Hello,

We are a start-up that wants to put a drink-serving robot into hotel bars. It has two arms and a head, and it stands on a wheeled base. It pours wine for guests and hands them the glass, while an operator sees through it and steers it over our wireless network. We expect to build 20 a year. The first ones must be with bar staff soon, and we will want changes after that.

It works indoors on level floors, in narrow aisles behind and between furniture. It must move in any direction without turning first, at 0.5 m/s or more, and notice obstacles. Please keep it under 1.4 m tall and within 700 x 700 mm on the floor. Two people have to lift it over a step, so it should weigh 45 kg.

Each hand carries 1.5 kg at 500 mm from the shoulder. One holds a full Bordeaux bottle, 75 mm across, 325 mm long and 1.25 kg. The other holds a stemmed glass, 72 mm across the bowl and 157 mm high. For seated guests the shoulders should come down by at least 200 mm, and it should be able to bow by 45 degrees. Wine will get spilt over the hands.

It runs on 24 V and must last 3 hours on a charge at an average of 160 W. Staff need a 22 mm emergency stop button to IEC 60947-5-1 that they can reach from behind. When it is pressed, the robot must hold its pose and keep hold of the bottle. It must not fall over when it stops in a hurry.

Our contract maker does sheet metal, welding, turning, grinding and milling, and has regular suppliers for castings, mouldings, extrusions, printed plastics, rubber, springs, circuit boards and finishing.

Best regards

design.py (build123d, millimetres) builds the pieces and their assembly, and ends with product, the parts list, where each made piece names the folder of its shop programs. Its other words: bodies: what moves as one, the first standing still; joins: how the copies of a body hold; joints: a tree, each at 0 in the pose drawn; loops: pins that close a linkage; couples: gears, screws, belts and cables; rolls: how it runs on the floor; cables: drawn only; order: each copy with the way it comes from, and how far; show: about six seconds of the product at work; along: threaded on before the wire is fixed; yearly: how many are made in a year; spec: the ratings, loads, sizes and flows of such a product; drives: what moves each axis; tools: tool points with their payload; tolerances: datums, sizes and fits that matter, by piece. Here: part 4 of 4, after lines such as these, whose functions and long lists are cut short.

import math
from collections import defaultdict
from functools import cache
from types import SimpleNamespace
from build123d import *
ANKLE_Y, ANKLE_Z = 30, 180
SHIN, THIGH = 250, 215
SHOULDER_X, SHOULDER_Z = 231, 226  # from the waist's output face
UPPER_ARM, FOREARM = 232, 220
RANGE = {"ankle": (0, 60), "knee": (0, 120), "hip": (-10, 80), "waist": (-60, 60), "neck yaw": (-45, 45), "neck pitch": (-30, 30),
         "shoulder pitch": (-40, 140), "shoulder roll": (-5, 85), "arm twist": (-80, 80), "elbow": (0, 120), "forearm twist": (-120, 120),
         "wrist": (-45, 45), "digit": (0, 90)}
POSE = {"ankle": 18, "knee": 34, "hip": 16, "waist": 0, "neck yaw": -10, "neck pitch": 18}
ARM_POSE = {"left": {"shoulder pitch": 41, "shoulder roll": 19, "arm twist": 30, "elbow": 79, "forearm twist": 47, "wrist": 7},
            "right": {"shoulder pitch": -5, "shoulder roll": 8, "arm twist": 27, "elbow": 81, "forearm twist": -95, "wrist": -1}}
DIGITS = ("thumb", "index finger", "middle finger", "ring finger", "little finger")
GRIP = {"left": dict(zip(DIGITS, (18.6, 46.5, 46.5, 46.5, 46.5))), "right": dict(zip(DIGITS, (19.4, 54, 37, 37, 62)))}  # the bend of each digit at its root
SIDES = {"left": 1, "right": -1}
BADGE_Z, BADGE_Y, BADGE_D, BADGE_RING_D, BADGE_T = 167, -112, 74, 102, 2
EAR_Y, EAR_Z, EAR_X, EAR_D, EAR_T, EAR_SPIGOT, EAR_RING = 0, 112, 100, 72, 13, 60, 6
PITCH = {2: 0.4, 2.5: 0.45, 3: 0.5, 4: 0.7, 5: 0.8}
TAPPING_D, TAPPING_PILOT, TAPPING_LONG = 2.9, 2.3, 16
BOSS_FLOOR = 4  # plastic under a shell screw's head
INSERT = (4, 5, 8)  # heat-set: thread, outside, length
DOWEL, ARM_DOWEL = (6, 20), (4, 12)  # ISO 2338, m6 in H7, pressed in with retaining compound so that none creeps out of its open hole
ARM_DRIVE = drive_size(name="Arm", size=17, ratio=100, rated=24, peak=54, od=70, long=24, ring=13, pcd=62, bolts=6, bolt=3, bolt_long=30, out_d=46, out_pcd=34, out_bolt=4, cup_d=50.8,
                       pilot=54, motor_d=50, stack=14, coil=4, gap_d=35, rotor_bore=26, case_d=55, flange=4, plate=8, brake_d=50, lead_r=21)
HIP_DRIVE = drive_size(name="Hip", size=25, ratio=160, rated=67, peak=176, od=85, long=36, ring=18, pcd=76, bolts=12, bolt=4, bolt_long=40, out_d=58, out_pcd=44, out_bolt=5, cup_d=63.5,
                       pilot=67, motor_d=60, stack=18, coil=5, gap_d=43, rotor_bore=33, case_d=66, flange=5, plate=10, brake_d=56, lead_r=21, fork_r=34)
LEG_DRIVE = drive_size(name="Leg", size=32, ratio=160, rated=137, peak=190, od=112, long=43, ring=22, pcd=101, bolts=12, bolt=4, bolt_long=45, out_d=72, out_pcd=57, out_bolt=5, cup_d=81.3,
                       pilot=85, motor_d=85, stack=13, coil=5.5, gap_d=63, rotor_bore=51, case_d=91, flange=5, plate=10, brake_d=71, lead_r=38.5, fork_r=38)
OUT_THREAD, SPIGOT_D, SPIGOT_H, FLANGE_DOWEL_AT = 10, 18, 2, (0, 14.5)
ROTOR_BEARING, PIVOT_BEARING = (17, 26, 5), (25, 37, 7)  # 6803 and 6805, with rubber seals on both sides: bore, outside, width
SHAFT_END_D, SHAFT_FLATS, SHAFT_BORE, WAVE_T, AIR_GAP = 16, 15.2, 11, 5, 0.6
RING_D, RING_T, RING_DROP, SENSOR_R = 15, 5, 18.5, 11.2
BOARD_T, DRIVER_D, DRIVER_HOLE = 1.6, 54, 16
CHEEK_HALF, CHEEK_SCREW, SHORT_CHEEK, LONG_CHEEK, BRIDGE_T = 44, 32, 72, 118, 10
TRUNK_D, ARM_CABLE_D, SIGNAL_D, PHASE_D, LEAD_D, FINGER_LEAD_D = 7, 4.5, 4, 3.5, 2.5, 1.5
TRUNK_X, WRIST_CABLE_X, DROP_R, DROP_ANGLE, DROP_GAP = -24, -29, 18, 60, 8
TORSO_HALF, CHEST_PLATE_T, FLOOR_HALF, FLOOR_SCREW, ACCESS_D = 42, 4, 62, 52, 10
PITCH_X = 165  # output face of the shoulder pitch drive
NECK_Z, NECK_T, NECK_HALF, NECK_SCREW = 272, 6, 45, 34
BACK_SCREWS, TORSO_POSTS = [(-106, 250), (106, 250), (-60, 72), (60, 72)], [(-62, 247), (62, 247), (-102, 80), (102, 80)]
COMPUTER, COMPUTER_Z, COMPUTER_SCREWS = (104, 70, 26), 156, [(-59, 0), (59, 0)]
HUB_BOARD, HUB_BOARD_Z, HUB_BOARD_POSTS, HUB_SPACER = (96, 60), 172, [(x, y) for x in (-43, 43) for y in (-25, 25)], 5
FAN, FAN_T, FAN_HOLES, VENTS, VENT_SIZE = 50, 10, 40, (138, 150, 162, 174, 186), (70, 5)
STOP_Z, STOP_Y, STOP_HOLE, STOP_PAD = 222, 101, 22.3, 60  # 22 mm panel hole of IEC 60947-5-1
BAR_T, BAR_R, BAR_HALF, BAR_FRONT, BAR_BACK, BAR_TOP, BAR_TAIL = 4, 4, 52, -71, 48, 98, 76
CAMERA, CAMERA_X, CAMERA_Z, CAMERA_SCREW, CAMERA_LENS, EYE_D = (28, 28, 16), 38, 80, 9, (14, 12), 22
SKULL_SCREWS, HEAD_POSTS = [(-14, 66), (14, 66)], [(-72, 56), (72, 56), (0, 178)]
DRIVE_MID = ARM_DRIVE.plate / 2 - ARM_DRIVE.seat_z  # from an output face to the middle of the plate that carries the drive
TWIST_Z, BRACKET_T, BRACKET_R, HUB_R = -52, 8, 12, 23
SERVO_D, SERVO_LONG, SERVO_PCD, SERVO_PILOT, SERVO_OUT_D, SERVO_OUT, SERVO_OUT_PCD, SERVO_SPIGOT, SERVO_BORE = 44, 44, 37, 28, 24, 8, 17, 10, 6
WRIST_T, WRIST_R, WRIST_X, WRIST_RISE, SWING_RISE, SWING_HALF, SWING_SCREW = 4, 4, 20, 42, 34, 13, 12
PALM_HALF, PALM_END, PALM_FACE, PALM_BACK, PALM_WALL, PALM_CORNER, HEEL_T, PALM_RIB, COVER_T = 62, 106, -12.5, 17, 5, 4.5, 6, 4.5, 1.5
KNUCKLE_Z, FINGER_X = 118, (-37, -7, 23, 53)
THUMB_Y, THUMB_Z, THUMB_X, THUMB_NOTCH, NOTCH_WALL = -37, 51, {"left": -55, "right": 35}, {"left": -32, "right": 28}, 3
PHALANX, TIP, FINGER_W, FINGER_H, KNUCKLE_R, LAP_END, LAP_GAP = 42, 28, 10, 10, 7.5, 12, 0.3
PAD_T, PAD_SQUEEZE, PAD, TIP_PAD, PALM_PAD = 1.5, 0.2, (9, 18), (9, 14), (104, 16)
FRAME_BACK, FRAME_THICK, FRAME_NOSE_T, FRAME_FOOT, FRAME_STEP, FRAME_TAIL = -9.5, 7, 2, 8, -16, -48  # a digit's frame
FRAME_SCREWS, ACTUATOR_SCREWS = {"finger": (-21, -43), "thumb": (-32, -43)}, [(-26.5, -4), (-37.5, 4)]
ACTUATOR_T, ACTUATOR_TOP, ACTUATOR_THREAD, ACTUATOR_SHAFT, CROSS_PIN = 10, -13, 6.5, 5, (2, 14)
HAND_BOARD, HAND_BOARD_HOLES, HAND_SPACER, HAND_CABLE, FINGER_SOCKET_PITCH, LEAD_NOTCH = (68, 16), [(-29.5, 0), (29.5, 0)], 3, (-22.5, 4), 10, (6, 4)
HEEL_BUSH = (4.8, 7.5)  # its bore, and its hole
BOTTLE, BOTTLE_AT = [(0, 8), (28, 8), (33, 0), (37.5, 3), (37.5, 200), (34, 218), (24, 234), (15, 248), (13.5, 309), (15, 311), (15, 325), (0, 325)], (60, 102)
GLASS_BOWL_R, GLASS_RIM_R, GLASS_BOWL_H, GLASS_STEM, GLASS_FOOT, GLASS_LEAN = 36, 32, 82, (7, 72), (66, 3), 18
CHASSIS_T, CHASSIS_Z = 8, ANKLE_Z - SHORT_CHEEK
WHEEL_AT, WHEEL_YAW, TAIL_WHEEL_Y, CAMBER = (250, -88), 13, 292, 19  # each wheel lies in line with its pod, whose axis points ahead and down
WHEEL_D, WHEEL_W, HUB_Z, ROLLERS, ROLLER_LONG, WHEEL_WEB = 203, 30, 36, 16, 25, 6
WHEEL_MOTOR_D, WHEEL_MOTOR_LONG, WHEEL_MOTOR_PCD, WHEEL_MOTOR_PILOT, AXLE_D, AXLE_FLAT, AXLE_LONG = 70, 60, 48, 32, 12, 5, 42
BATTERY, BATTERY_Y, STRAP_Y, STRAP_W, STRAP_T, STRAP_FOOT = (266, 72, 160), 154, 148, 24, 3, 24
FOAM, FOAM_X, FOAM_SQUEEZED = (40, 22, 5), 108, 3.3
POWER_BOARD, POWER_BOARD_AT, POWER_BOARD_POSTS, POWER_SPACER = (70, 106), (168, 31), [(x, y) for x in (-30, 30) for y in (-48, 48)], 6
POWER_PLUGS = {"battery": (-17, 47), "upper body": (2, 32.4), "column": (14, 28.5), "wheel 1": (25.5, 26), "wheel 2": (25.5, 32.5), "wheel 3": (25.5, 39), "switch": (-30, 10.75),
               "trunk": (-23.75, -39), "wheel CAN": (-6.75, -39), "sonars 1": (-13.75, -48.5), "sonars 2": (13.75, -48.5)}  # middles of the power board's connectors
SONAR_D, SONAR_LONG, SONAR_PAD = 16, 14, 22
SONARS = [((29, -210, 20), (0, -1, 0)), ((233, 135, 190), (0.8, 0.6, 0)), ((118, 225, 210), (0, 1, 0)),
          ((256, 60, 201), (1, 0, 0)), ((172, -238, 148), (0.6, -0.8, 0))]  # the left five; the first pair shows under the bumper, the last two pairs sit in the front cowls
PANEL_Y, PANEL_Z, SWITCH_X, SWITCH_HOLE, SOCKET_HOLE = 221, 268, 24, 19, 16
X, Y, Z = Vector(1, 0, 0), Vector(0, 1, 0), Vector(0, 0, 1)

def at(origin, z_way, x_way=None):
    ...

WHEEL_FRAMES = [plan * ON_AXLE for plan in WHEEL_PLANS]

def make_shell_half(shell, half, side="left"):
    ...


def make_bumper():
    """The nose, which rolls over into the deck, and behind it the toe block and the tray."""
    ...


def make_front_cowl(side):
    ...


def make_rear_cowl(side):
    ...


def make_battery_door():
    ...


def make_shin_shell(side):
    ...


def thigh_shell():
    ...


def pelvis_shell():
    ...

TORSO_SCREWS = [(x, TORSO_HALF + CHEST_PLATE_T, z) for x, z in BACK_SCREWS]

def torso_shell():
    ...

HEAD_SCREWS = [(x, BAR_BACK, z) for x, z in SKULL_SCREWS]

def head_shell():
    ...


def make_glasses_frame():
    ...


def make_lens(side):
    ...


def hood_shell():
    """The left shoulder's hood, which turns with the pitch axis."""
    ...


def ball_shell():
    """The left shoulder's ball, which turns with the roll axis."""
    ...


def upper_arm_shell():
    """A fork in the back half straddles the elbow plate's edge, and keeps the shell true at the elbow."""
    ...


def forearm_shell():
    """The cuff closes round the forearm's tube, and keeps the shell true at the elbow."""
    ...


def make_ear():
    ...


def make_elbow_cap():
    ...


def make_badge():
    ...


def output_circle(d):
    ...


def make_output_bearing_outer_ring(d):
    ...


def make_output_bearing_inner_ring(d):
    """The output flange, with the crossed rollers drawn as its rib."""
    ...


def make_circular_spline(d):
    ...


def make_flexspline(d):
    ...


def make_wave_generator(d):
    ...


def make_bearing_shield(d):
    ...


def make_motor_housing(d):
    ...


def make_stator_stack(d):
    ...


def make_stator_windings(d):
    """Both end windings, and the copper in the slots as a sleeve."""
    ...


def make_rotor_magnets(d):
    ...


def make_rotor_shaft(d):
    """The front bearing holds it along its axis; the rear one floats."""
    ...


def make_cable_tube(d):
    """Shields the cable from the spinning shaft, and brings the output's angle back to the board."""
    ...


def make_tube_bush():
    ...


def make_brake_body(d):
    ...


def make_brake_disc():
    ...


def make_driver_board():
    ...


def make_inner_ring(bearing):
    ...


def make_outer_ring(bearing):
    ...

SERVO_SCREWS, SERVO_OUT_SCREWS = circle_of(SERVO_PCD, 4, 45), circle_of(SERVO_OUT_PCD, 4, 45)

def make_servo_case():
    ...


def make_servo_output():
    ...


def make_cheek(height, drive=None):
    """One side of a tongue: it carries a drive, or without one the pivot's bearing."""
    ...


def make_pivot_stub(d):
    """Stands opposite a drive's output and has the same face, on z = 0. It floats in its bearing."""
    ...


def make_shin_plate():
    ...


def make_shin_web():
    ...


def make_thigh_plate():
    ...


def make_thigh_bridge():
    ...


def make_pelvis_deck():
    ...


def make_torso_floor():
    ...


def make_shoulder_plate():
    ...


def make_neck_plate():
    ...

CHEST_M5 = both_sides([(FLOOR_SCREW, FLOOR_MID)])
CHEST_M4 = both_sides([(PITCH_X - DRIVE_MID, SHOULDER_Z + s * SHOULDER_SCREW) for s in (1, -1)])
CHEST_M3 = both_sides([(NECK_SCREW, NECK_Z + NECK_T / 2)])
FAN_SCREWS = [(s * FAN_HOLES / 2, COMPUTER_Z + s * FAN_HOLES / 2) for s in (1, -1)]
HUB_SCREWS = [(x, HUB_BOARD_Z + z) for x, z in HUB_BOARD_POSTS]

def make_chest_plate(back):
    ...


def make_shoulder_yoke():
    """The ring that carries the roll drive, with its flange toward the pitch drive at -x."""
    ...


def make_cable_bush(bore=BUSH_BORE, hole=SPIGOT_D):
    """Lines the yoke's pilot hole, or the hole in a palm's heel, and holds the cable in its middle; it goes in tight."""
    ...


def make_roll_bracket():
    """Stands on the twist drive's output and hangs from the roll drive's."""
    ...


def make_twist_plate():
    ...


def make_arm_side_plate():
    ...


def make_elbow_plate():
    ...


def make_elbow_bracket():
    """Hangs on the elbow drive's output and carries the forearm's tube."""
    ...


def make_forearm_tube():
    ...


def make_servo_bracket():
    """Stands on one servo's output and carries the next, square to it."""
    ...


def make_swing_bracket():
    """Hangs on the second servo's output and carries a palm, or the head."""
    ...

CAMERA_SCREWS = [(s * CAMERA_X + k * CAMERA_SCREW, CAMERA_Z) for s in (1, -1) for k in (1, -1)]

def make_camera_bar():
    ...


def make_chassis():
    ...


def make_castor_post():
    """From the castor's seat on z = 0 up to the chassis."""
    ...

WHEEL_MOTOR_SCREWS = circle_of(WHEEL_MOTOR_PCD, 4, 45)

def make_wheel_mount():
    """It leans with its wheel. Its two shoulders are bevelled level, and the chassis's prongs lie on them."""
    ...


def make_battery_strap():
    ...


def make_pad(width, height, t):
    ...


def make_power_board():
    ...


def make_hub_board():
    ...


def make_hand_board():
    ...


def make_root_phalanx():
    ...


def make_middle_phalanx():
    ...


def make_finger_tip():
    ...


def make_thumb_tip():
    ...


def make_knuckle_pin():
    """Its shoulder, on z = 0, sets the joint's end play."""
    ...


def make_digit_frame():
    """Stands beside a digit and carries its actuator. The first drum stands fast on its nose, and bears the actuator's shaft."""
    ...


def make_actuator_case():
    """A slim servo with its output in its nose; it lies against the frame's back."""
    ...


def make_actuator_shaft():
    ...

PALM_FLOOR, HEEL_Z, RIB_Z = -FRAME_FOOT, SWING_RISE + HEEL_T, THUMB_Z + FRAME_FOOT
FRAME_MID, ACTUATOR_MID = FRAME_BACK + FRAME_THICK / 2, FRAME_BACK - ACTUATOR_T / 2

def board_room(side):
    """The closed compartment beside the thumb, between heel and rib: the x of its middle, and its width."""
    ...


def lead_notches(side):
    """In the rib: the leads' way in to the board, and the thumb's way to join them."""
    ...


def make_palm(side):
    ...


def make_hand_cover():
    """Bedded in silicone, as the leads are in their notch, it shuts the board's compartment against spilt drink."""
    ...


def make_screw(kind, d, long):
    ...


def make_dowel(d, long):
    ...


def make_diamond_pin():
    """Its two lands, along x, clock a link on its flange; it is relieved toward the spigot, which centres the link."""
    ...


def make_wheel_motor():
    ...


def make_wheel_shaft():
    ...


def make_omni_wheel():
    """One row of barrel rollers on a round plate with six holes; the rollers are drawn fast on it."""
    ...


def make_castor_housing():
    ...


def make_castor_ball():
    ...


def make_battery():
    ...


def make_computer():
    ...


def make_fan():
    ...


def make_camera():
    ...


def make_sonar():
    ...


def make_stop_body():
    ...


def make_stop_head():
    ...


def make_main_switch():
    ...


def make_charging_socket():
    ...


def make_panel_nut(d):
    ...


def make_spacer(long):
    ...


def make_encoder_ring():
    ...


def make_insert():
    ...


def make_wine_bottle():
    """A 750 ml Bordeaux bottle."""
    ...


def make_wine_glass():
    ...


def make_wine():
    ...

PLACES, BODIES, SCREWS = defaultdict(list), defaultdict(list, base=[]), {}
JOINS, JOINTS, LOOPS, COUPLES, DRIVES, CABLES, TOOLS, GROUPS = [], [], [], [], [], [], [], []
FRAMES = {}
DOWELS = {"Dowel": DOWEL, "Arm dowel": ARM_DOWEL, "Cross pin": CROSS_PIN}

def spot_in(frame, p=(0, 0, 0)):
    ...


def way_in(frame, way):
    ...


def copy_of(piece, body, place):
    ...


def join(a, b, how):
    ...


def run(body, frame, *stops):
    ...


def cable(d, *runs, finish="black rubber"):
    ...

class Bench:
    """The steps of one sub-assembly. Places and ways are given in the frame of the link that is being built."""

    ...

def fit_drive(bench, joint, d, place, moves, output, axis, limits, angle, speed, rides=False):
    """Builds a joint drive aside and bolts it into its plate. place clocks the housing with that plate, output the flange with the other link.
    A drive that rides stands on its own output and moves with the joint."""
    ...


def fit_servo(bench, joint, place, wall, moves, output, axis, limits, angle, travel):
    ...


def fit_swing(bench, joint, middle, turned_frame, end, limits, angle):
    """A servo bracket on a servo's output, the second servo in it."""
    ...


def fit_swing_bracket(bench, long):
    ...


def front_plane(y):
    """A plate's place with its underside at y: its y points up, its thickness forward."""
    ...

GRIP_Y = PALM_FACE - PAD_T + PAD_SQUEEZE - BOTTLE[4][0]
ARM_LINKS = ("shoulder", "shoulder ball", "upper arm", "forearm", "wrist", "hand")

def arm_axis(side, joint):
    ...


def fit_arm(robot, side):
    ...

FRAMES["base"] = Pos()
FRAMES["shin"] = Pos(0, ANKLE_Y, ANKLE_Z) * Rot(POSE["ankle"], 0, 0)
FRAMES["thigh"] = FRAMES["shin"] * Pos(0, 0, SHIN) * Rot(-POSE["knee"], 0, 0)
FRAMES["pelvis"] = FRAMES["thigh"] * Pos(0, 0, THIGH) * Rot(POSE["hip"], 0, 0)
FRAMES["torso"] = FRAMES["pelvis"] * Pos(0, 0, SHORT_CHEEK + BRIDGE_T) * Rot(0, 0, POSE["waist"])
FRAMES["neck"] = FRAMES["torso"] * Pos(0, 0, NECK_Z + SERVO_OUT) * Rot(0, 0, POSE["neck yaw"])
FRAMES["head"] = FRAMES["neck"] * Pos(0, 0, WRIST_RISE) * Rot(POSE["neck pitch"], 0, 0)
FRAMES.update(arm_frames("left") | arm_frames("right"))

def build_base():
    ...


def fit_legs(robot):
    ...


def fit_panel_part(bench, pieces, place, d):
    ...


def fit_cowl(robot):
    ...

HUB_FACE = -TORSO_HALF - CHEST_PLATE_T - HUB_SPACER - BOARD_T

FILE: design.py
def fit_torso(robot):
    d, outside = ARM_DRIVE, TORSO_HALF + CHEST_PLATE_T
    robot.move_to("torso", FRAMES["torso"])
    robot.put("Back chest plate", front_plane(outside), Y, 10)
    robot.screw("Button", 5, 16, [(x, outside, z) for x, z in CHEST_M5], Y)
    for side, s in SIDES.items():
        unit, face = Bench(f"{side} shoulder plate", "torso", robot.frame), at((s * PITCH_X, 0, SHOULDER_Z), s * X, Y)
        unit.put("Shoulder plate", face * Pos(0, 0, d.seat_z - d.plate))
        output = FRAMES[f"{side} shoulder"] * Pos(-s * SHOULDER_X, 0, -SHOULDER_Z) * face
        fit_drive(unit, f"{side} shoulder pitch", d, face, f"{side} shoulder", output, -s, *arm_axis(side, "shoulder pitch"), 60)
        robot.take(unit, -Y, 20)
        robot.screw("Button", 4, 12, [(x, outside, z) for x, z in CHEST_M4 if s * x > 0], Y)
    robot.put("Neck plate", Pos(0, 0, NECK_Z), -Y, 20)
    robot.screw("Button", 3, 10, [(x, outside, z) for x, z in CHEST_M3], Y)
    fit_servo(robot, "neck yaw", Pos(0, 0, NECK_Z), NECK_T, "neck", FRAMES["neck"] * Pos(0, 0, -SERVO_OUT), 1, RANGE["neck yaw"], POSE["neck yaw"], 15)
    robot.put("Fan", at((0, outside, COMPUTER_Z), Y, X), Y, 10)
    robot.screw("Cap", 3, 14, [(x, outside + FAN_T, z) for x, z in FAN_SCREWS], Y)
    front = Bench("front chest plate", "torso", robot.frame)
    front.put("Front chest plate", front_plane(-TORSO_HALF))
    front.put("Computer", at((0, -TORSO_HALF, COMPUTER_Z), Y, X), Y, 10)
    front.screw("Button", 4, 6, [(x, 2 - TORSO_HALF, COMPUTER_Z + z) for x, z in COMPUTER_SCREWS], Y)
    robot.take(front, -Y, 40)
    robot.screw("Button", 5, 16, [(x, -outside, z) for x, z in CHEST_M5], -Y)
    robot.screw("Button", 4, 12, [(x, -outside, z) for x, z in CHEST_M4], -Y)
    robot.screw("Button", 3, 10, [(x, -outside, z) for x, z in CHEST_M3], -Y)
    robot.step([robot.copy("Hub board spacer", at((x, -outside, z), -Y)) for x, z in HUB_SCREWS], -Y, 10)
    robot.put("Hub board", at((0, HUB_FACE + BOARD_T, HUB_BOARD_Z), -Y, X), -Y, 10)
    robot.screw("Button", 3, 10, [(x, HUB_FACE, z) for x, z in HUB_SCREWS], -Y)

def fit_head(robot):
    head = Bench("head frame", "head", FRAMES["head"])
    head.put("Camera bar")
    fit_swing_bracket(head, 8)
    for s in (1, -1):
        head.put("Camera", at((s * CAMERA_X, BAR_FRONT, CAMERA_Z), -Y, X), -Y, 10)
    head.screw("Button", 3, 8, [(x, BAR_FRONT + BAR_T, z) for x, z in CAMERA_SCREWS], Y)
    fit_swing(robot, "neck pitch", "neck", FRAMES["neck"], head, RANGE["neck pitch"], POSE["neck pitch"])
    robot.close("Head", 3, 8, HEAD_SCREWS, HEAD_POSTS)
    for s in (1, -1):
        join(robot.put("Ear", at((s * EAR_X, EAR_Y, EAR_Z), s * X), s * X, 10), "Head back-1", "glue")
    frame = robot.put("Glasses frame", way=-Y, travel=100)
    join(frame, "Head front-1", "glue")
    for side, s in SIDES.items():
        join(robot.put(f"{side.title()} lens", way=(s * X - 2 * Y).normalized(), travel=20), frame, "glue")


def close_torso(robot):
    robot.move_to("torso", FRAMES["torso"])
    back = Bench("torso back", "torso", robot.frame)
    back.put("Torso back")
    fit_panel_part(back, ["Stop button", "Stop button head"], at((0, STOP_Y, STOP_Z), Y), 22)
    robot.take(back, Y, 120)
    robot.shell_screws(4, 8, TORSO_SCREWS, Y)
    front_shell = robot.put("Torso front", way=-Y, travel=120)
    robot.screw("Tapping", TAPPING_D, TAPPING_LONG, [(x, BOSS_FLOOR, z) for x, z in TORSO_POSTS], Y, sunk=100)
    join(robot.put("Badge", at((0, BADGE_Y + BADGE_T - 0.5, BADGE_Z), -Y), -Y, 10), front_shell, "glue")


def build_robot():
    robot = Bench("robot", "base", Pos())
    robot.take(build_base())
    fit_legs(robot)
    fit_cowl(robot)
    fit_torso(robot)
    fit_head(robot)
    close_torso(robot)
    for side in SIDES:
        fit_arm(robot, side)
    hand_over(robot)
    return robot.steps


def glass_seat(bend):
    """The glass in the right hand: its bowl lies in the crook of middle and ring finger, on the inner edges of four pads, with its stem between them."""
    between = (FINGER_X[2] - FINGER_X[1]) / 2
    height = math.sqrt(GLASS_BOWL_R ** 2 - (between - PAD[0] / 2) ** 2) + FINGER_H / 2 + PAD_T - PAD_SQUEEZE
    along = PHALANX - height * math.tan(math.radians(bend / 2))
    return Pos(FINGER_X[1] + between, 0, KNUCKLE_Z) * Rot(bend, 0, 0) * Pos(0, -height, along) * Rot(GLASS_LEAN - bend, 0, 0) * at((0, GLASS_BOWL_R, 0), -Y, X)


def hand_over(robot):
    """The bottle lies in the left hand's grip. The right thumb presses the glass into the crook of two fingers; they open to take it."""
    grip, right = FRAMES["left hand"] * at((BOTTLE_AT[0], GRIP_Y, BOTTLE_AT[1]), -X, Y), FRAMES["right hand"]
    opened = {f"right {digit}": -bend for digit, bend in GRIP["right"].items()}
    for pieces, body, on, frame, way in ((["Wine bottle"], "bottle", "left hand", grip, way_in(grip, Z)),
                                         (["Wine glass", "Wine"], "glass", "right hand", right * glass_seat(GRIP["right"]["ring finger"]), way_in(right, Z))):
        robot.steps.append({"put": [copy_of(piece, body, frame) for piece in pieces], "from": way, "travel": 150})
        JOINTS.append({"name": body, "type": "slide", "on": on, "moves": body, "at": spot_in(frame), "axis": way, "range": [0, 150], "loose": True})
    JOINTS[-1]["after"] = dict.fromkeys([*POSE, *(f"right {joint}" for joint in ARM_POSE["right"])], 0) | opened  # column and arm stand still


# ---- Cables
# Each is a sleeved bundle that is tied to the frame on both sides of a joint. It is made on the bench in lengths that reach from one drive to the next.
# One end of a length has that drive's drop lead and a keyed in-line socket; the other has only crimped contacts, 3 mm across and staggered, which are
# threaded through the bore as the link is built and then snapped into their keyed housing. Ties, splices and plugs are left undrawn
def on_link(body, *stops, side=1):
    """Stops in a link's own frame; side -1 mirrors them for the right."""
    return run(body, FRAMES[body], *[((side * p[0], *p[1:]), (side * w.X, w.Y, w.Z)) for p, way in stops for w in [Vector(way)]])


def plug(name, high, aside=0):
    """The end of a cable that comes down onto a connector of the power board."""
    x, y = POWER_PLUGS[name]
    return (POWER_BOARD_AT[0] + x + aside, POWER_BOARD_AT[1] + y, CHASSIS_Z + POWER_SPACER + BOARD_T + high), -Z


def hub_plug(x, z, high, lean):
    return (x, HUB_FACE - high, HUB_BOARD_Z + z), (0, 1, lean)


def from_hub(x, z, to_x):
    """From a connector at the hub board's upper edge, up and in through the front chest plate's window."""
    spot, _ = hub_plug(x, z, 6, 0)
    return [(spot, (0, -1, 0.8)), ((to_x, -60, 219), (0, 0.6, 0.8)), ((to_x, -42, 226), Y)]


def round_servo(middle, end):
    """Out of one servo's bore, and past the back of the next on its axis."""
    return on_link(middle, ((0, 0, -SERVO_OUT), Z), ((0, 0, -1), Z), ((-17, 0, 12), -X), ((WRIST_CABLE_X - 1, 0, 28), Z), ((WRIST_CABLE_X, 0, WRIST_RISE), (0.05, 0, 1))) + end


def lay_column_cables():
    x, top = TRUNK_X, COMPUTER_Z + COMPUTER[1] / 2
    fork = (128, 58, 130)  # where the trunk's cores part for their three plugs
    cable(TRUNK_D, on_link("base", (plug("upper body", 14)[0], Z), ((149, 52, 152), (-1, 0.3, 0)), (fork, -Z), ((104, 46, 92), (-0.8, -0.4, -0.5)), ((60, 30, 84), -X),
                           ((10, ANKLE_Y, 84), -X), ((x, ANKLE_Y, 115), Z), ((x, ANKLE_Y, ANKLE_Z), (0, -0.1, 1))),
          on_link("shin", ((x, 12, 70), Z), ((x, 12, 160), Z), ((x, 0, SHIN), (0, 0.15, 1))),
          on_link("thigh", ((x, -4, 60), (0, 0.1, 1)), ((x, 21, 116), (0, 0.5, 1)), ((x, 37, 166), Z), ((x, 0, THIGH), (0, -0.75, 1))),
          on_link("pelvis", ((x + 1, -5, 30), (0.2, 0, 1)), ((0, 0, SHORT_CHEEK + BRIDGE_T), Z)),
          on_link("torso", ((0, 0, 93), Z), ((0, -22, 115), -Y), ((0, -64, 112), -Y), ((0, -86, 132), Z), hub_plug(0, -21, 12, 0)))
    cable(SIGNAL_D, on_link("torso", ((0, -86, 132), (-1, 0, 0.8)), hub_plug(-28, -24, 6, 0.3)))  # the trunk's thin cores have a plug of their own at each end
    cable(SIGNAL_D, on_link("base", (fork, (0.1, -0.6, 1)), ((136, 0, 152), -Y), plug("trunk", 7)))
    cable(ARM_CABLE_D, on_link("base", (fork, (0.2, -0.3, 1)), ((157, 38, 162), X), plug("column", 10)))
    cable(SIGNAL_D, on_link("torso", *from_hub(-14, 23, -12), ((-3, -14, 213), (0.3, 1, 0)), ((0, 0, NECK_Z - SERVO_LONG + 1), Z)),
          round_servo("neck", on_link("head", ((-29, 0, 36), Z), ((-32, -36, 76), (0, -1, 0.3)), ((-CAMERA_X, BAR_FRONT, CAMERA_Z), -Y))))
    cable(LEAD_D, on_link("torso", ((-3, -14, 213), (-0.3, -1, -0.2)), ((-8, -28, top), -Z)))
    cable(LEAD_D, on_link("head", ((-32, -36, 76), (1, -0.3, 0.2)), ((CAMERA_X - 16, -46, CAMERA_Z), X), ((CAMERA_X, BAR_FRONT + 6, CAMERA_Z), -Y), ((CAMERA_X, BAR_FRONT, CAMERA_Z), -Y)))
    for x, z in ((-1, 23), (3, 14)):  # the computer's supply, and its four CAN pairs
        cable(LEAD_D, on_link("torso", *from_hub(x, z, x + 3), ((x + 6, -28, 212), -Z), ((x + 8, -28, top), -Z)))
    cable(LEAD_D, on_link("torso", *from_hub(12, 23, 14), ((12, -10, 218), Y), ((0, 44, STOP_Z), Y), ((0, STOP_Y - 40, STOP_Z), Y)))
    cable(LEAD_D, on_link("torso", ((20, 51, COMPUTER_Z + FAN / 2), Z), ((20, 51, 205), Z), ((20, 36, 220), -Y), ((20, -8, 212), (0, -1, -0.3)), ((20, -24, top), -Z)))


def lay_base_cables():
    bends = ([((110, -52, 68), (-1, 0.3, 0)), ((68, -14, 70), Y)], [((6, 170, 68), -Y), ((40, 40, 70), (0.6, -0.8, 0))], [((-110, -52, 68), (1, 0.3, 0)), ((10, 2, 68), (1, 0.3, 0))])
    for k, (frame, way, y) in enumerate(zip(WHEEL_FRAMES, bends, (4, 15, 9))):
        cable(ARM_CABLE_D, run("base", frame, ((0, -WHEEL_MOTOR_D / 2, 15 - WHEEL_MOTOR_LONG), -Y)),
              on_link("base", *way, ((90, y, 78), (1, 0, 0.3)), ((121, y, 108), (0.4, 0, 1)), ((160, y + 24, 152 + 5 * k), (1, 0.8, 0)), plug(f"wheel {k + 1}", 10)))
    cable(LEAD_D, on_link("base", ((160, 28, 152), (0.2, -1, 0)), plug("wheel CAN", 7)))
    (front, _), (flank, facing), (rear, _), (beam, _), (ahead, slant) = [(Vector(p) - Vector(w) * SONAR_LONG, Vector(w)) for p, w in SONARS]
    for s, y in ((1, -3), (-1, 0)):
        cable(LEAD_D, on_link("base", (tuple(front), Y), ((10, -90, 44), Y), side=s),
              on_link("base", ((30, y - 10, 50), (1, 0.4, 0)), ((84, y, 76), (0.7, 0.1, 0.7)), ((118, y, 108), (0.5, 0, 0.8)), ((138, y - 14, 144), (0.7, -1, 0)), plug("sonars 1", 7, -3 * s)))

    def round_battery(z, x):
        return on_link("base", ((132, 197, z), (1, -0.3, -0.1)), ((170, 130, z - 30), (0, -1, -0.4)), ((200, 20, z - 36), -Y), plug("sonars 2", 7, x))
    cable(LEAD_D, on_link("base", (tuple(rear), (0.4, -1, 0))), round_battery(206, -3))
    cable(LEAD_D, on_link("base", (tuple(rear), (-0.4, -1, 0)), ((90, 197, 203), -X), side=-1), round_battery(203, 0))
    cable(LEAD_D, on_link("base", (tuple(flank), -facing), ((186, 150, 196), (-0.4, 1, 0)), ((132, 197, 200), (-1, 0.3, 0)), side=-1), round_battery(200, 3))
    cable(LEAD_D, on_link("base", (tuple(flank), -facing), ((208, 76, 172), (0, -1, -0.2)), ((186, -4, 160), (-0.8, -1, 0)), plug("sonars 1", 7, 6)))
    # The leads of a front cowl's two sensors join that of the sensor behind them, whose eight thin cores are one supply pair and six signals
    over_motor = [(tuple(ahead), -slant), ((182, -80, 184), Y)]
    cable(LEAD_D, on_link("base", *over_motor, ((186, -4, 160), (0.1, 1, -0.4))))
    cable(LEAD_D, on_link("base", (tuple(beam), -X), ((208, 76, 172), (-0.4, 0.3, -1))))
    cable(LEAD_D, on_link("base", *over_motor, ((198, 90, 199), Y), ((186, 150, 196), (-0.4, 1, 0)), side=-1))
    cable(LEAD_D, on_link("base", (tuple(beam), -X), ((198, 90, 199), (-0.6, 1, 0)), side=-1))
    cable(TRUNK_D, on_link("base", ((BATTERY[0] / 2, 168, 230), X), ((166, 135, 215), (0, -0.8, -0.3)), plug("battery", 14)))
    cable(SIGNAL_D, on_link("base", ((SWITCH_X + 8, 196, PANEL_Z), X), ((125, 195, 246), (1, -0.2, -0.2)), ((176, 130, 232), (0, -1, -0.4)), ((150, 44, 186), (-0.2, -0.6, -0.8)), plug("switch", 7)))
    cable(SIGNAL_D, on_link("base", ((-SWITCH_X, PANEL_Y - 12, PANEL_Z), -Y), ((-42, 196, PANEL_Z - 6), (-1, 0, -0.5)), ((-80, BATTERY_Y + BATTERY[1] / 2, 246), (-0.7, -0.7, 0))))


def lay_arm_cables(side):
    s, (shoulder, ball, upper, fore, wrist, hand) = SIDES[side], (f"{side} {link}" for link in ARM_LINKS)
    back, z = -ARM_DRIVE.back_z + RING_DROP - DRIVE_MID - 5, -UPPER_ARM  # the bend begins inside the tube
    cable(ARM_CABLE_D, on_link("torso", ((36, HUB_FACE - 10, HUB_BOARD_Z + 9), (0, -0.5, 1)), *from_hub(36, 9, 40)[1:], ((60, -8, SHOULDER_Z), (0.8, 0.6, 0)), ((83, 0, SHOULDER_Z), X), side=s),
          on_link(shoulder, ((PITCH_X - SHOULDER_X + 2, 0, 0), X), ((-47, 14, 0), Y), ((-46, 30, 0), Y), ((-24, 51, 0), X), ((-14, 51, 0), X), ((0, back, 0), -Y), side=s),
          on_link(ball, ((0, -DRIVE_MID, 0), -Y), ((0, -48, -14), -Z), ((0, -47, -25), (0, 0.2, -1)), ((0, -31, -40), Y), ((0, -14, -40), Y), ((0, 0, TWIST_Z - 2), -Z)),
          on_link(upper, ((0, 0, -126), -Z), ((-16, 0, -157), (-0.6, 0, -0.8)), ((-43, 0, z + 36), (-0.3, 0, -1)), ((-50, 0, z + 14), -Z), ((1 - back, 0, z), X), side=s),
          on_link(fore, ((DRIVE_MID, 0, 0), X), ((48, 3, -14), (0, 0.4, -1)), ((45, 22, -50), (-0.3, 0.3, -1)), ((22, 19, -68), (-1, -0.5, -0.25)), ((0, 0, -92), -Z), side=s),
          round_servo(wrist, on_link(hand, ((*HAND_CABLE, SWING_RISE + 2), (0.1, 0, 1)), ((*HAND_CABLE, HEEL_Z + 4), Z))))
    cable(LEAD_D, on_link("torso", ((40, -60, 219), (-0.5, -0.3, -1)), hub_plug(30, 23, 6, -0.8), side=s))  # logic rail and CAN
    y, tail, (way_in_x, thumb_x) = PALM_BACK - LEAD_NOTCH[1] / 2, KNUCKLE_Z + FRAME_TAIL, lead_notches(side)
    starts = [[((x + ACTUATOR_MID, -ACTUATOR_TOP - 2, tail), -Z)] for x in FINGER_X]
    thumb = [((thumb_x, THUMB_Y - FRAME_TAIL, THUMB_Z), Y), ((thumb_x, y, RIB_Z + PALM_RIB), Z)]
    for k, start in enumerate([thumb, *starts] if s > 0 else [*starts, thumb]):
        x, socket = start[-1][0][0], board_room(side)[0] + (k - 2) * FINGER_SOCKET_PITCH
        across = [((x / 2, y, tail - 5), (-x, 0, 0))] * (abs(x) > 12)  # under the cover, over the actuators' tails
        cable(FINGER_LEAD_D, on_link(hand, *start, *across, *(((way_in_x + k - 2, y, RIB_Z + up), -Z) for up in (PALM_RIB + 1, 0)), ((socket, 1, RIB_Z - 5), -Y)))


STEPS = build_robot()
lay_base_cables()
lay_column_cables()
lay_arm_cables("left")
lay_arm_cables("right")


def copies(piece, shape):
    return [place * shape for place in PLACES[piece]]


def screws(piece):
    return copies(piece, make_screw(*SCREWS[piece]))


def made(material, finish, *names):
    return {name: {"folder": name.lower().replace(" ", "_"), "material": material, "finish": finish} for name in names}


def bought(name, material, finish, grams, threads=()):
    return {"bought": name, "material": material, "finish": finish, "grams": grams, **({"threads": threads} if threads else {})}


def threads(spots, z, d, depth, pitch=None, male=False):
    return [{"male": male, "d": d, "pitch": pitch or PITCH[d], "from": [x, y, z], "to": [x, y, z - depth]} for x, y in spots]


def drive_pieces(d, torque, holding, grams):
    n = d.name
    motor = f"frameless torque motor {d.motor_d} x {d.stack}, 24 V, bore {d.rotor_bore}, {torque} N m, with Hall sensors and thermistor"
    reducer = f"strain wave reducer, sealed unit {d.size}, {d.ratio} to 1, {d.rated} N m, with crossed roller bearing"
    brake = f"thin spring-applied brake {holding} N m, 24 V {4 if holding < 1 else 7} W, bore {SHAFT_END_D} with flats"
    stack, copper, magnets, outer, flange, spline, cup, wave, brake_body = grams
    return {**made("aluminium 6061-T6", "aluminium", f"{n} motor housing", f"{n} bearing shield"), **made("stainless steel 303", "steel", f"{n} rotor shaft"),
            **made("stainless steel 304", "steel", f"{n} cable tube"),
            f"{n} stator stack": bought(motor, "laminated silicon steel", "steel", stack), f"{n} stator windings": bought(motor, "copper, potted", "copper", copper),
            f"{n} rotor magnets": bought(motor, "steel ring with neodymium magnets", "nickel", magnets),
            f"{n} output bearing ring": bought(reducer, "steel", "blackened steel", outer), f"{n} circular spline": bought(reducer, "steel", "blackened steel", spline),
            f"{n} output flange": bought(reducer, "steel", "blackened steel", flange, threads(output_circle(d), 0, d.out_bolt, OUT_THREAD)),
            f"{n} flexspline": bought(reducer, "steel", "steel", cup), f"{n} wave generator": bought(reducer, "steel", "steel", wave),
            f"{n} brake body": bought(brake, "steel", "blackened steel", brake_body), f"{n} brake disc": bought(brake, "steel", "steel", 14)}


WHITE, SILVER, DARK = "#dfe7ea paint", "#b4bfc4 paint", "#4a4f55 paint"
SERVO = "hollow shaft servo actuator 24 V 20 W, 100 to 1, 4 N m, with spring brake, driver and absolute encoder, CAN"
WHEEL_MOTOR = "flat planetary gear motor 70 mm, 24 V 60 W, 50 to 1, 7 N m, with spring brake 4 N m, encoder and driver, CAN"
FINGER_ACTUATOR = "slim worm gear servo actuator 10 mm, 12 V 3 W, 0.8 N m, self-locking, with absolute encoder and torque sensor, CAN"
CASTOR = "ball castor 15, press-in 24, steel ball, 50 kg"
STOP = "emergency stop button 22 mm, 2 NC, 24 V 3 A"
STANDARDS = {"Cap": "ISO4762 M", "Button": "ISO7380 M", "Tapping": "TAPPING "}
PIECES = {
    **made("PA12", SILVER, "Bumper", "Battery door", *(f"{side} {end} cowl" for side in ("Left", "Right") for end in ("front", "rear"))),
    **made("PA12", WHITE, "Left shin shell", "Right shin shell", *(f"{link} {half}" for link in ("Thigh", "Pelvis", "Torso", "Head") for half in ("front", "back"))),
    **made("PA12", WHITE, *(f"{side} {link} {half}" for side in ("Left", "Right") for link in ("shoulder hood", "shoulder ball", "upper arm", "forearm") for half in ("front", "back"))),
    **made("PA12", "black paint", "Glasses frame"),
    **made("acrylic", "#15171c plastic", "Left lens", "Right lens"),
    **made("acrylic", "#1f2f8f plastic", "Badge"),
    **made("aluminium 6061-T6", DARK, "Ear", "Elbow cap"),
    **made("aluminium 6061-T6", "aluminium", "Chassis", "Wheel mount", "Ankle driven cheek", "Short driven cheek", "Short idle cheek", "Long driven cheek", "Long idle cheek",
           "Leg pivot stub", "Hip pivot stub", "Shin plate", "Shin web", "Thigh plate", "Thigh bridge", "Pelvis deck", "Torso floor", "Shoulder plate", "Neck plate", "Front chest plate",
           "Back chest plate", "Shoulder yoke", "Roll bracket", "Twist plate", "Arm side plate", "Elbow plate", "Elbow bracket", "Forearm tube", "Left palm", "Right palm",
           "Digit frame", "Root phalanx", "Middle phalanx", "Finger tip", "Thumb tip", "Castor post"),
    **made("aluminium 5052-H32", "aluminium", "Battery strap", "Camera bar"),
    **made("aluminium 5052-H32", "black paint", "Servo bracket", "Swing bracket", "Hand cover"),
    **made("stainless steel 420", "steel", "Knuckle pin"),
    **made("silicone", "black rubber", "Finger pad", "Tip pad", "Palm pad", "Cable bush", "Heel bush"),
    **made("foam", "black rubber", "Battery pad"),
    **made("FR4", "green", "Power board", "Hub board", "Joint driver board", "Hand board"),
    **drive_pieces(ARM_DRIVE, 0.42, 0.6, (69, 43, 49, 165, 140, 135, 24, 46, 95)),
    **drive_pieces(HIP_DRIVE, 0.8, 1.3, (140, 80, 75, 330, 320, 300, 42, 88, 130)),
    **drive_pieces(LEG_DRIVE, 1.4, 3.2, (164, 168, 120, 860, 650, 680, 70, 150, 240)),
    **{piece: {"bought": f"ISO2338 {d}x{long}"} for piece, (d, long) in DOWELS.items()},
    "Door insert": {"bought": f"INSERT M{INSERT[0]}x{INSERT[2]}"},
    "Tube bush": bought("wrapped composite bush 10 x 12 x 10", "mild steel strip with sintered bronze and PTFE lining", "tin-plated steel", 2.59),
    "Flange dowel": bought("diamond locating pin 6, hardened and ground, shank m6 x 6, head 5.97 x 6", "steel", "steel", 2.3),
    "Ball castor housing": bought(CASTOR, "zinc steel", "zinc steel", 35.4),
    "Ball castor ball": bought(CASTOR, "bearing steel", "chrome", 13.8),
    **{f"{name} bearing {which} ring": {"bought": f"BEARING {number}"} for name, number in (("Rotor", 6803), ("Pivot", 6805)) for which in ("outer", "inner")},
    "Output encoder ring": bought("ring magnet 15 x 10 x 5, magnetised across, neodymium", "neodymium magnet", "nickel", 3.68),
    "Servo case": bought(SERVO, "aluminium", "black paint", 200, threads(SERVO_SCREWS, 0, 3, 7)),
    "Servo output": bought(SERVO, "steel", "steel", 35, threads(SERVO_OUT_SCREWS, SERVO_OUT, 3, 7)),
    "Finger actuator": bought(FINGER_ACTUATOR, "aluminium", "black paint", 30, threads(ACTUATOR_SCREWS, FRAME_BACK, 2.5, ACTUATOR_THREAD)),
    "Finger actuator shaft": bought(FINGER_ACTUATOR, "steel", "steel", 3.3),
    "Wheel motor": bought(WHEEL_MOTOR, "steel", "steel", 740, threads(WHEEL_MOTOR_SCREWS, 0, 5, 12)),
    "Wheel motor shaft": bought(WHEEL_MOTOR, "steel", "steel", 50, threads([(0, 0)], AXLE_LONG, 5, 12)),
    "Omni wheel": bought("single-row omni wheel 203 mm, 40 kg, 12 mm D bore", "aluminium", "dark grey plastic", 720),
    "Battery": bought("LiFePO4 battery 24 V 20 Ah with protection board, thermistor and XT60 socket", "ABS", "black plastic", 4800),
    "Computer": bought("embedded computer 24 V 15 W with wireless LAN, USB and four CAN ports", "aluminium", "black paint", 380),
    "Fan": bought("fan 50 x 10, 24 V 1.5 W", "PBT", "black plastic", 20),
    "Camera": bought("USB camera module 5 V 1 W", "aluminium", "black paint", 30, threads([(s * CAMERA_SCREW, 0) for s in (1, -1)], 7, 3, 7)),
    "Ultrasonic sensor": bought("ultrasonic range module 16 mm, 5 V 40 kHz, with trigger input and echo output", "aluminium", "dark grey plastic", 8),
    "Main switch": bought("latching push switch 19 mm, 24 V 5 A", "stainless steel", "steel", 28, threads([(0, 0)], 0, SWITCH_HOLE, 12, 1, True)),
    "Charging socket": bought("circular socket GX16, 2 poles, 30 V 7 A", "brass", "nickel", 12, threads([(0, 0)], 0, SOCKET_HOLE, 12, 1, True)),
    "Stop button": bought(STOP, "PA6", "yellow plastic", 40, threads([(0, 0)], 0, 22, 12, 1, True)),
    "Stop button head": bought(STOP, "PA6", "red plastic", 15),
    **{f"Panel nut M{d}": bought(f"thin panel nut M{d}x1", "brass", "nickel", round(d / 5.5, 1), threads([(0, 0)], 3, d, 3, 1)) for d in (SOCKET_HOLE, SWITCH_HOLE, 22)},
    "Power board spacer": bought(f"round spacer M3 x {POWER_SPACER}, nylon", "nylon", "white plastic", 0.2),
    "Hub board spacer": bought(f"round spacer M3 x {HUB_SPACER}, nylon", "nylon", "white plastic", 0.2),
    "Hand board spacer": bought(f"round spacer M3 x {HAND_SPACER}, nylon", "nylon", "white plastic", 0.4),
    "Wine bottle": {**bought("wine bottle 750 ml", "glass", "#2a1216 plastic", 1250), "prop": True},
    "Wine glass": {**bought("glass of red wine", "glass", "clear", 110), "prop": True},
    "Wine": {**bought("glass of red wine", "water", "#4a1414 plastic", 130), "prop": True},
    **{piece: {"bought": f"{STANDARDS[kind]}{d}x{long}"} for piece, (kind, d, long) in SCREWS.items()},
}
DOWELLED = {"Thigh plate": ["Thigh bridge"], "Chassis": ["Ankle driven cheek", "Short idle cheek"], "Thigh bridge": ["Long driven cheek", "Long idle cheek"],
            "Pelvis deck": ["Short driven cheek", "Short idle cheek"], "Arm side plate": ["Twist plate", "Elbow plate"]}
AIM = {"left shoulder pitch": -6, "left shoulder roll": -2, "left arm twist": 5, "left elbow": -4, "left forearm twist": 1, "left wrist": 3, "neck pitch": 8,
       "right shoulder pitch": 1, "right shoulder roll": -2, "right arm twist": 4, "right elbow": 1, "right forearm twist": 2, "right wrist": -3}
POUR = AIM | {"left shoulder pitch": 9, "left shoulder roll": 0, "left arm twist": 15, "left elbow": 6, "left forearm twist": 19, "left wrist": 1}
SERVE = {"left shoulder pitch": -20, "left shoulder roll": 10, "left arm twist": 0, "left elbow": -10, "left forearm twist": -45, "left wrist": 0, "neck pitch": -14,
         "right shoulder pitch": 40, "right shoulder roll": -2, "right arm twist": 7, "right elbow": -17, "right forearm twist": -18, "right wrist": -18, "waist": 30, "neck yaw": 20,
         **{f"right {digit}": 20 - GRIP["right"][digit] for digit in DIGITS[1::3]}}
BOW = {"ankle": 24, "knee": 48, "hip": 24}
SIDESTEP = {"roll": 300, **dict.fromkeys(("wheel 1", "wheel 3"), round(-math.degrees(600 / WHEEL_D * math.sin(math.radians(WHEEL_YAW)))))}

if __name__ == "__main__":
    assembly = Compound(children=[
        *copies("Chassis", make_chassis()),  # Chassis
        *copies("Wheel mount", make_wheel_mount()),  # Wheel mount
        *copies("Wheel motor", make_wheel_motor()),  # Wheel motor
        *copies("Wheel motor shaft", make_wheel_shaft()),  # Wheel motor shaft
        *copies("Omni wheel", make_omni_wheel()),  # Omni wheel
        *copies("Castor post", make_castor_post()),  # Castor post
        *copies("Ball castor housing", make_castor_housing()),  # Ball castor housing
        *copies("Ball castor ball", make_castor_ball()),  # Ball castor ball
        *copies("Battery", make_battery()),  # Battery
        *copies("Battery strap", make_battery_strap()),  # Battery strap
        *copies("Battery pad", make_pad(*FOAM)),  # Battery pad
        *copies("Power board", make_power_board()),  # Power board
        *copies("Power board spacer", make_spacer(POWER_SPACER)),  # Power board spacer
        *copies("Bumper", make_bumper()),  # Bumper
        *copies("Battery door", make_battery_door()),  # Battery door
        *copies("Door insert", make_insert()),  # Door insert
        *copies("Left front cowl", make_front_cowl("left")),  # Left front cowl
        *copies("Left rear cowl", make_rear_cowl("left")),  # Left rear cowl
        *copies("Right front cowl", make_front_cowl("right")),  # Right front cowl
        *copies("Right rear cowl", make_rear_cowl("right")),  # Right rear cowl
        *copies("Ultrasonic sensor", make_sonar()),  # Ultrasonic sensor
        *copies("Main switch", make_main_switch()),  # Main switch
        *copies("Charging socket", make_charging_socket()),  # Charging socket
        *copies("Stop button", make_stop_body()),  # Stop button
        *copies("Stop button head", make_stop_head()),  # Stop button head
        *copies("Panel nut M16", make_panel_nut(16)),  # Panel nut M16
        *copies("Panel nut M19", make_panel_nut(19)),  # Panel nut M19
        *copies("Panel nut M22", make_panel_nut(22)),  # Panel nut M22
        *copies("Leg motor housing", make_motor_housing(LEG_DRIVE)),  # Leg motor housing
        *copies("Leg bearing shield", make_bearing_shield(LEG_DRIVE)),  # Leg bearing shield
        *copies("Leg rotor shaft", make_rotor_shaft(LEG_DRIVE)),  # Leg rotor shaft
        *copies("Leg cable tube", make_cable_tube(LEG_DRIVE)),  # Leg cable tube
        *copies("Leg stator stack", make_stator_stack(LEG_DRIVE)),  # Leg stator stack
        *copies("Leg stator windings", make_stator_windings(LEG_DRIVE)),  # Leg stator windings
        *copies("Leg rotor magnets", make_rotor_magnets(LEG_DRIVE)),  # Leg rotor magnets
        *copies("Leg output bearing ring", make_output_bearing_outer_ring(LEG_DRIVE)),  # Leg output bearing ring
        *copies("Leg output flange", make_output_bearing_inner_ring(LEG_DRIVE)),  # Leg output flange
        *copies("Leg circular spline", make_circular_spline(LEG_DRIVE)),  # Leg circular spline
        *copies("Leg flexspline", make_flexspline(LEG_DRIVE)),  # Leg flexspline
        *copies("Leg wave generator", make_wave_generator(LEG_DRIVE)),  # Leg wave generator
        *copies("Leg brake body", make_brake_body(LEG_DRIVE)),  # Leg brake body
        *copies("Leg brake disc", make_brake_disc()),  # Leg brake disc
        *copies("Hip motor housing", make_motor_housing(HIP_DRIVE)),  # Hip motor housing
        *copies("Hip bearing shield", make_bearing_shield(HIP_DRIVE)),  # Hip bearing shield
        *copies("Hip rotor shaft", make_rotor_shaft(HIP_DRIVE)),  # Hip rotor shaft
        *copies("Hip cable tube", make_cable_tube(HIP_DRIVE)),  # Hip cable tube
        *copies("Hip stator stack", make_stator_stack(HIP_DRIVE)),  # Hip stator stack
        *copies("Hip stator windings", make_stator_windings(HIP_DRIVE)),  # Hip stator windings
        *copies("Hip rotor magnets", make_rotor_magnets(HIP_DRIVE)),  # Hip rotor magnets
        *copies("Hip output bearing ring", make_output_bearing_outer_ring(HIP_DRIVE)),  # Hip output bearing ring
        *copies("Hip output flange", make_output_bearing_inner_ring(HIP_DRIVE)),  # Hip output flange
        *copies("Hip circular spline", make_circular_spline(HIP_DRIVE)),  # Hip circular spline
        *copies("Hip flexspline", make_flexspline(HIP_DRIVE)),  # Hip flexspline
        *copies("Hip wave generator", make_wave_generator(HIP_DRIVE)),  # Hip wave generator
        *copies("Hip brake body", make_brake_body(HIP_DRIVE)),  # Hip brake body
        *copies("Hip brake disc", make_brake_disc()),  # Hip brake disc
        *copies("Arm motor housing", make_motor_housing(ARM_DRIVE)),  # Arm motor housing
        *copies("Arm bearing shield", make_bearing_shield(ARM_DRIVE)),  # Arm bearing shield
        *copies("Arm rotor shaft", make_rotor_shaft(ARM_DRIVE)),  # Arm rotor shaft
        *copies("Arm cable tube", make_cable_tube(ARM_DRIVE)),  # Arm cable tube
        *copies("Arm stator stack", make_stator_stack(ARM_DRIVE)),  # Arm stator stack
        *copies("Arm stator windings", make_stator_windings(ARM_DRIVE)),  # Arm stator windings
        *copies("Arm rotor magnets", make_rotor_magnets(ARM_DRIVE)),  # Arm rotor magnets
        *copies("Arm output bearing ring", make_output_bearing_outer_ring(ARM_DRIVE)),  # Arm output bearing ring
        *copies("Arm output flange", make_output_bearing_inner_ring(ARM_DRIVE)),  # Arm output flange
        *copies("Arm circular spline", make_circular_spline(ARM_DRIVE)),  # Arm circular spline
        *copies("Arm flexspline", make_flexspline(ARM_DRIVE)),  # Arm flexspline
        *copies("Arm wave generator", make_wave_generator(ARM_DRIVE)),  # Arm wave generator
        *copies("Arm brake body", make_brake_body(ARM_DRIVE)),  # Arm brake body
        *copies("Arm brake disc", make_brake_disc()),  # Arm brake disc
        *copies("Rotor bearing outer ring", make_outer_ring(ROTOR_BEARING)),  # Rotor bearing outer ring
        *copies("Rotor bearing inner ring", make_inner_ring(ROTOR_BEARING)),  # Rotor bearing inner ring
        *copies("Tube bush", make_tube_bush()),  # Tube bush
        *copies("Output encoder ring", make_encoder_ring()),  # Output encoder ring
        *copies("Joint driver board", make_driver_board()),  # Joint driver board
        *copies("Ankle driven cheek", make_cheek(SHORT_CHEEK, LEG_DRIVE)),  # Ankle driven cheek
        *copies("Short driven cheek", make_cheek(SHORT_CHEEK, HIP_DRIVE)),  # Short driven cheek
        *copies("Short idle cheek", make_cheek(SHORT_CHEEK)),  # Short idle cheek
        *copies("Long driven cheek", make_cheek(LONG_CHEEK, LEG_DRIVE)),  # Long driven cheek
        *copies("Long idle cheek", make_cheek(LONG_CHEEK)),  # Long idle cheek
        *copies("Pivot bearing outer ring", make_outer_ring(PIVOT_BEARING)),  # Pivot bearing outer ring
        *copies("Pivot bearing inner ring", make_inner_ring(PIVOT_BEARING)),  # Pivot bearing inner ring
        *copies("Leg pivot stub", make_pivot_stub(LEG_DRIVE)),  # Leg pivot stub
        *copies("Hip pivot stub", make_pivot_stub(HIP_DRIVE)),  # Hip pivot stub
        *copies("Shin plate", make_shin_plate()),  # Shin plate
        *copies("Shin web", make_shin_web()),  # Shin web
        *copies("Thigh plate", make_thigh_plate()),  # Thigh plate
        *copies("Thigh bridge", make_thigh_bridge()),  # Thigh bridge
        *copies("Dowel", make_dowel(*DOWEL)),  # Dowel
        *copies("Flange dowel", make_diamond_pin()),  # Flange dowel
        *copies("Arm dowel", make_dowel(*ARM_DOWEL)),  # Arm dowel
        *copies("Pelvis deck", make_pelvis_deck()),  # Pelvis deck
        *copies("Torso floor", make_torso_floor()),  # Torso floor
        *copies("Shoulder plate", make_shoulder_plate()),  # Shoulder plate
        *copies("Neck plate", make_neck_plate()),  # Neck plate
        *copies("Front chest plate", make_chest_plate(back=False)),  # Front chest plate
        *copies("Back chest plate", make_chest_plate(back=True)),  # Back chest plate
        *copies("Computer", make_computer()),  # Computer
        *copies("Fan", make_fan()),  # Fan
        *copies("Hub board", make_hub_board()),  # Hub board
        *copies("Hub board spacer", make_spacer(HUB_SPACER)),  # Hub board spacer
        *copies("Left shin shell", make_shin_shell("left")),  # Left shin shell
        *copies("Right shin shell", make_shin_shell("right")),  # Right shin shell
        *copies("Thigh front", make_shell_half(thigh_shell, "front")),  # Thigh front
        *copies("Thigh back", make_shell_half(thigh_shell, "back")),  # Thigh back
        *copies("Pelvis front", make_shell_half(pelvis_shell, "front")),  # Pelvis front
        *copies("Pelvis back", make_shell_half(pelvis_shell, "back")),  # Pelvis back
        *copies("Torso front", make_shell_half(torso_shell, "front")),  # Torso front
        *copies("Torso back", make_shell_half(torso_shell, "back")),  # Torso back
        *copies("Head front", make_shell_half(head_shell, "front")),  # Head front
        *copies("Head back", make_shell_half(head_shell, "back")),  # Head back
        *copies("Badge", make_badge()),  # Badge
        *copies("Ear", make_ear()),  # Ear
        *copies("Glasses frame", make_glasses_frame()),  # Glasses frame
        *copies("Left lens", make_lens("left")),  # Left lens
        *copies("Right lens", make_lens("right")),  # Right lens
        *copies("Camera bar", make_camera_bar()),  # Camera bar
        *copies("Camera", make_camera()),  # Camera
        *copies("Servo case", make_servo_case()),  # Servo case
        *copies("Servo output", make_servo_output()),  # Servo output
        *copies("Servo bracket", make_servo_bracket()),  # Servo bracket
        *copies("Swing bracket", make_swing_bracket()),  # Swing bracket

        *copies("Shoulder yoke", make_shoulder_yoke()),  # Shoulder yoke
        *copies("Cable bush", make_cable_bush()),  # Cable bush
        *copies("Roll bracket", make_roll_bracket()),  # Roll bracket
        *copies("Twist plate", make_twist_plate()),  # Twist plate
        *copies("Arm side plate", make_arm_side_plate()),  # Arm side plate
        *copies("Elbow plate", make_elbow_plate()),  # Elbow plate
        *copies("Elbow bracket", make_elbow_bracket()),  # Elbow bracket
        *copies("Forearm tube", make_forearm_tube()),  # Forearm tube
        *copies("Elbow cap", make_elbow_cap()),  # Elbow cap
        *copies("Left shoulder hood front", make_shell_half(hood_shell, "front", "left")),  # Left shoulder hood front
        *copies("Left shoulder hood back", make_shell_half(hood_shell, "back", "left")),  # Left shoulder hood back
        *copies("Left shoulder ball front", make_shell_half(ball_shell, "front", "left")),  # Left shoulder ball front
        *copies("Left shoulder ball back", make_shell_half(ball_shell, "back", "left")),  # Left shoulder ball back
        *copies("Left upper arm front", make_shell_half(upper_arm_shell, "front", "left")),  # Left upper arm front
        *copies("Left upper arm back", make_shell_half(upper_arm_shell, "back", "left")),  # Left upper arm back
        *copies("Left forearm front", make_shell_half(forearm_shell, "front", "left")),  # Left forearm front
        *copies("Left forearm back", make_shell_half(forearm_shell, "back", "left")),  # Left forearm back
        *copies("Right shoulder hood front", make_shell_half(hood_shell, "front", "right")),  # Right shoulder hood front
        *copies("Right shoulder hood back", make_shell_half(hood_shell, "back", "right")),  # Right shoulder hood back
        *copies("Right shoulder ball front", make_shell_half(ball_shell, "front", "right")),  # Right shoulder ball front
        *copies("Right shoulder ball back", make_shell_half(ball_shell, "back", "right")),  # Right shoulder ball back
        *copies("Right upper arm front", make_shell_half(upper_arm_shell, "front", "right")),  # Right upper arm front
        *copies("Right upper arm back", make_shell_half(upper_arm_shell, "back", "right")),  # Right upper arm back
        *copies("Right forearm front", make_shell_half(forearm_shell, "front", "right")),  # Right forearm front
        *copies("Right forearm back", make_shell_half(forearm_shell, "back", "right")),  # Right forearm back
        *copies("Left palm", make_palm("left")),  # Left palm
        *copies("Right palm", make_palm("right")),  # Right palm
        *copies("Heel bush", make_cable_bush(*HEEL_BUSH)),  # Heel bush
        *copies("Hand cover", make_hand_cover()),  # Hand cover
        *copies("Hand board", make_hand_board()),  # Hand board
        *copies("Hand board spacer", make_spacer(HAND_SPACER)),  # Hand board spacer
        *copies("Digit frame", make_digit_frame()),  # Digit frame
        *copies("Finger actuator", make_actuator_case()),  # Finger actuator
        *copies("Finger actuator shaft", make_actuator_shaft()),  # Finger actuator shaft
        *copies("Root phalanx", make_root_phalanx()),  # Root phalanx
        *copies("Middle phalanx", make_middle_phalanx()),  # Middle phalanx
        *copies("Finger tip", make_finger_tip()),  # Finger tip
        *copies("Thumb tip", make_thumb_tip()),  # Thumb tip
        *copies("Finger pad", make_pad(*PAD, PAD_T)),  # Finger pad
        *copies("Tip pad", make_pad(*TIP_PAD, PAD_T)),  # Tip pad
        *copies("Palm pad", make_pad(*PALM_PAD, PAD_T)),  # Palm pad
        *copies("Cross pin", make_dowel(*CROSS_PIN)),  # Cross pin
        *copies("Knuckle pin", make_knuckle_pin()),  # Knuckle pin
        *copies("Wine bottle", make_wine_bottle()),  # Wine bottle
        *copies("Wine glass", make_wine_glass()),  # Wine glass
        *copies("Wine", make_wine()),  # Wine
        *screws("Button screw M3x8 with thread lock"),  # Button screw M3x8 with thread lock
        *screws("Button screw M3x10 with thread lock"),  # Button screw M3x10 with thread lock
        *screws("Button screw M3x12 with thread lock"),  # Button screw M3x12 with thread lock
        *screws("Button screw M4x6 with thread lock"),  # Button screw M4x6 with thread lock
        *screws("Button screw M4x8 with thread lock"),  # Button screw M4x8 with thread lock
        *screws("Button screw M4x10 with thread lock"),  # Button screw M4x10 with thread lock
        *screws("Button screw M4x12 with thread lock"),  # Button screw M4x12 with thread lock
        *screws("Button screw M4x16 with thread lock"),  # Button screw M4x16 with thread lock
        *screws("Button screw M5x12 with thread lock"),  # Button screw M5x12 with thread lock
        *screws("Button screw M5x16 with thread lock"),  # Button screw M5x16 with thread lock
        *screws("Button screw M5x25 with thread lock"),  # Button screw M5x25 with thread lock
        *screws("Cap screw M2.5x6 with thread lock"),  # Cap screw M2.5x6 with thread lock
        *screws("Cap screw M2.5x20 with thread lock"),  # Cap screw M2.5x20 with thread lock
        *screws("Cap screw M3x14 with thread lock"),  # Cap screw M3x14 with thread lock
        *screws("Cap screw M3x20 with thread lock"),  # Cap screw M3x20 with thread lock
        *screws("Cap screw M2.5x12 with thread lock"),  # Cap screw M2.5x12 with thread lock
        *screws("Cap screw M3x30 with thread lock"),  # Cap screw M3x30 with thread lock
        *screws("Cap screw M4x30 with thread lock"),  # Cap screw M4x30 with thread lock
        *screws("Cap screw M4x35 with thread lock"),  # Cap screw M4x35 with thread lock
        *screws("Cap screw M4x40 with thread lock"),  # Cap screw M4x40 with thread lock
        *screws("Cap screw M4x45 with thread lock"),  # Cap screw M4x45 with thread lock
        *screws("Cap screw M5x16 with thread lock"),  # Cap screw M5x16 with thread lock
        *screws("Cap screw M5x20 with thread lock"),  # Cap screw M5x20 with thread lock
        *screws("Tapping screw 2.9x16"),  # Tapping screw 2.9x16
        *screws("Tapping screw 2.9x25"),  # Tapping screw 2.9x25
    ])

product = {
    "name": "Drink-serving robot",
    "yearly": 20,
    "pieces": PIECES,
    "bodies": dict(BODIES),
    "joins": JOINS,
    "joints": JOINTS,
    "loops": LOOPS,
    "couples": COUPLES,
    "drives": DRIVES,
    "tools": TOOLS,
    # Rails. Battery: 24 V, 25 A fuse on the power board; the charging socket goes to the pack's own protected charging port.
    # Logic: 24 V, 3 A fuse, through the main switch to computer, fan and the drivers' controllers; 5 V 0.5 A from it to the ten ultrasonic sensors.
    # Drives: 24 V 22 A through two relays in series. Each coil runs through one contact of the stop button and one switch of the power board's controller, which
    # precharges the rail, checks both relays for a welded contact, and closes them again only on the operator's reset. Without this rail all brakes close.
    # Its branches and fuses: wheels 15 A and column 15 A, each on 1.3 mm2 PTFE wire; upper body 20 A on 2.5 mm2.
    # Trunk, 7 mm: column and upper body pairs, logic rail, CAN and both stop channels, from the power board across ankle, knee and hip and through the waist to the hub board.
    # From the hub board: to each arm, 4.5 mm, 1.3 mm2 behind 15 A, the hand's rail behind 2 A, logic rail and CAN, through every bore to the hand board; to the neck, 4 mm,
    # 0.34 mm2 behind 3 A and CAN, with the cameras' USB, which branches off to the computer; 2.5 mm leads to computer and stop button.
    # Each drive takes a drop lead of the same wire from the cable that passes it. The 10 A peak flows only in a motor's phases; each driver limits what it draws from
    # the rail: ankle 4 A, knee 7, hip 2.5, waist 1.5, wheels 3 each, the four of an arm 2.5 each, servos 1.2, a hand 0.8. The computer keeps the sums under 22 A and 20 A.
    # CAN, 500 kbit/s, in four lines that are terminated at both ends: column and base, each arm, and neck.
    # A joint driver board runs its motor, Hall sensors and thermistor through the 3.5 mm lead and its brake (0.3 A) through the 1.5 mm one, and reads the output's magnet ring.
    # Servos, wheel motors and finger actuators hold their own drivers and encoders. A hand board makes 12 V 1.5 A for its five actuators, which stop at a set force.
    "cables": CABLES,
    "rolls": {"along": [1, 0, 0], "wheels": [["wheel 2", "Omni wheel-2"]]},
    # Screwed up as sets, the cheeks on a bar through both bores; then the dowel holes are reamed through both pieces
    "tolerances": {"together": [[plate, other] for plate, others in DOWELLED.items() for other in others]},
    "order": GROUPS + STEPS,  # the cables are threaded as each link is built, before its shells close; the steps leave that out
    "show": [{"move": AIM, "seconds": 0.6}, {"move": POUR, "seconds": 1}, {"move": AIM, "seconds": 0.8}, {"move": BOW | SERVE | SIDESTEP, "seconds": 2},
             {"move": dict.fromkeys(BOW | SERVE | SIDESTEP, 0), "seconds": 2}],
    "spec": {"grams": 45000, "volts": 24, "watts": 160, "run_hours": 3},  # power and running time are estimates
}
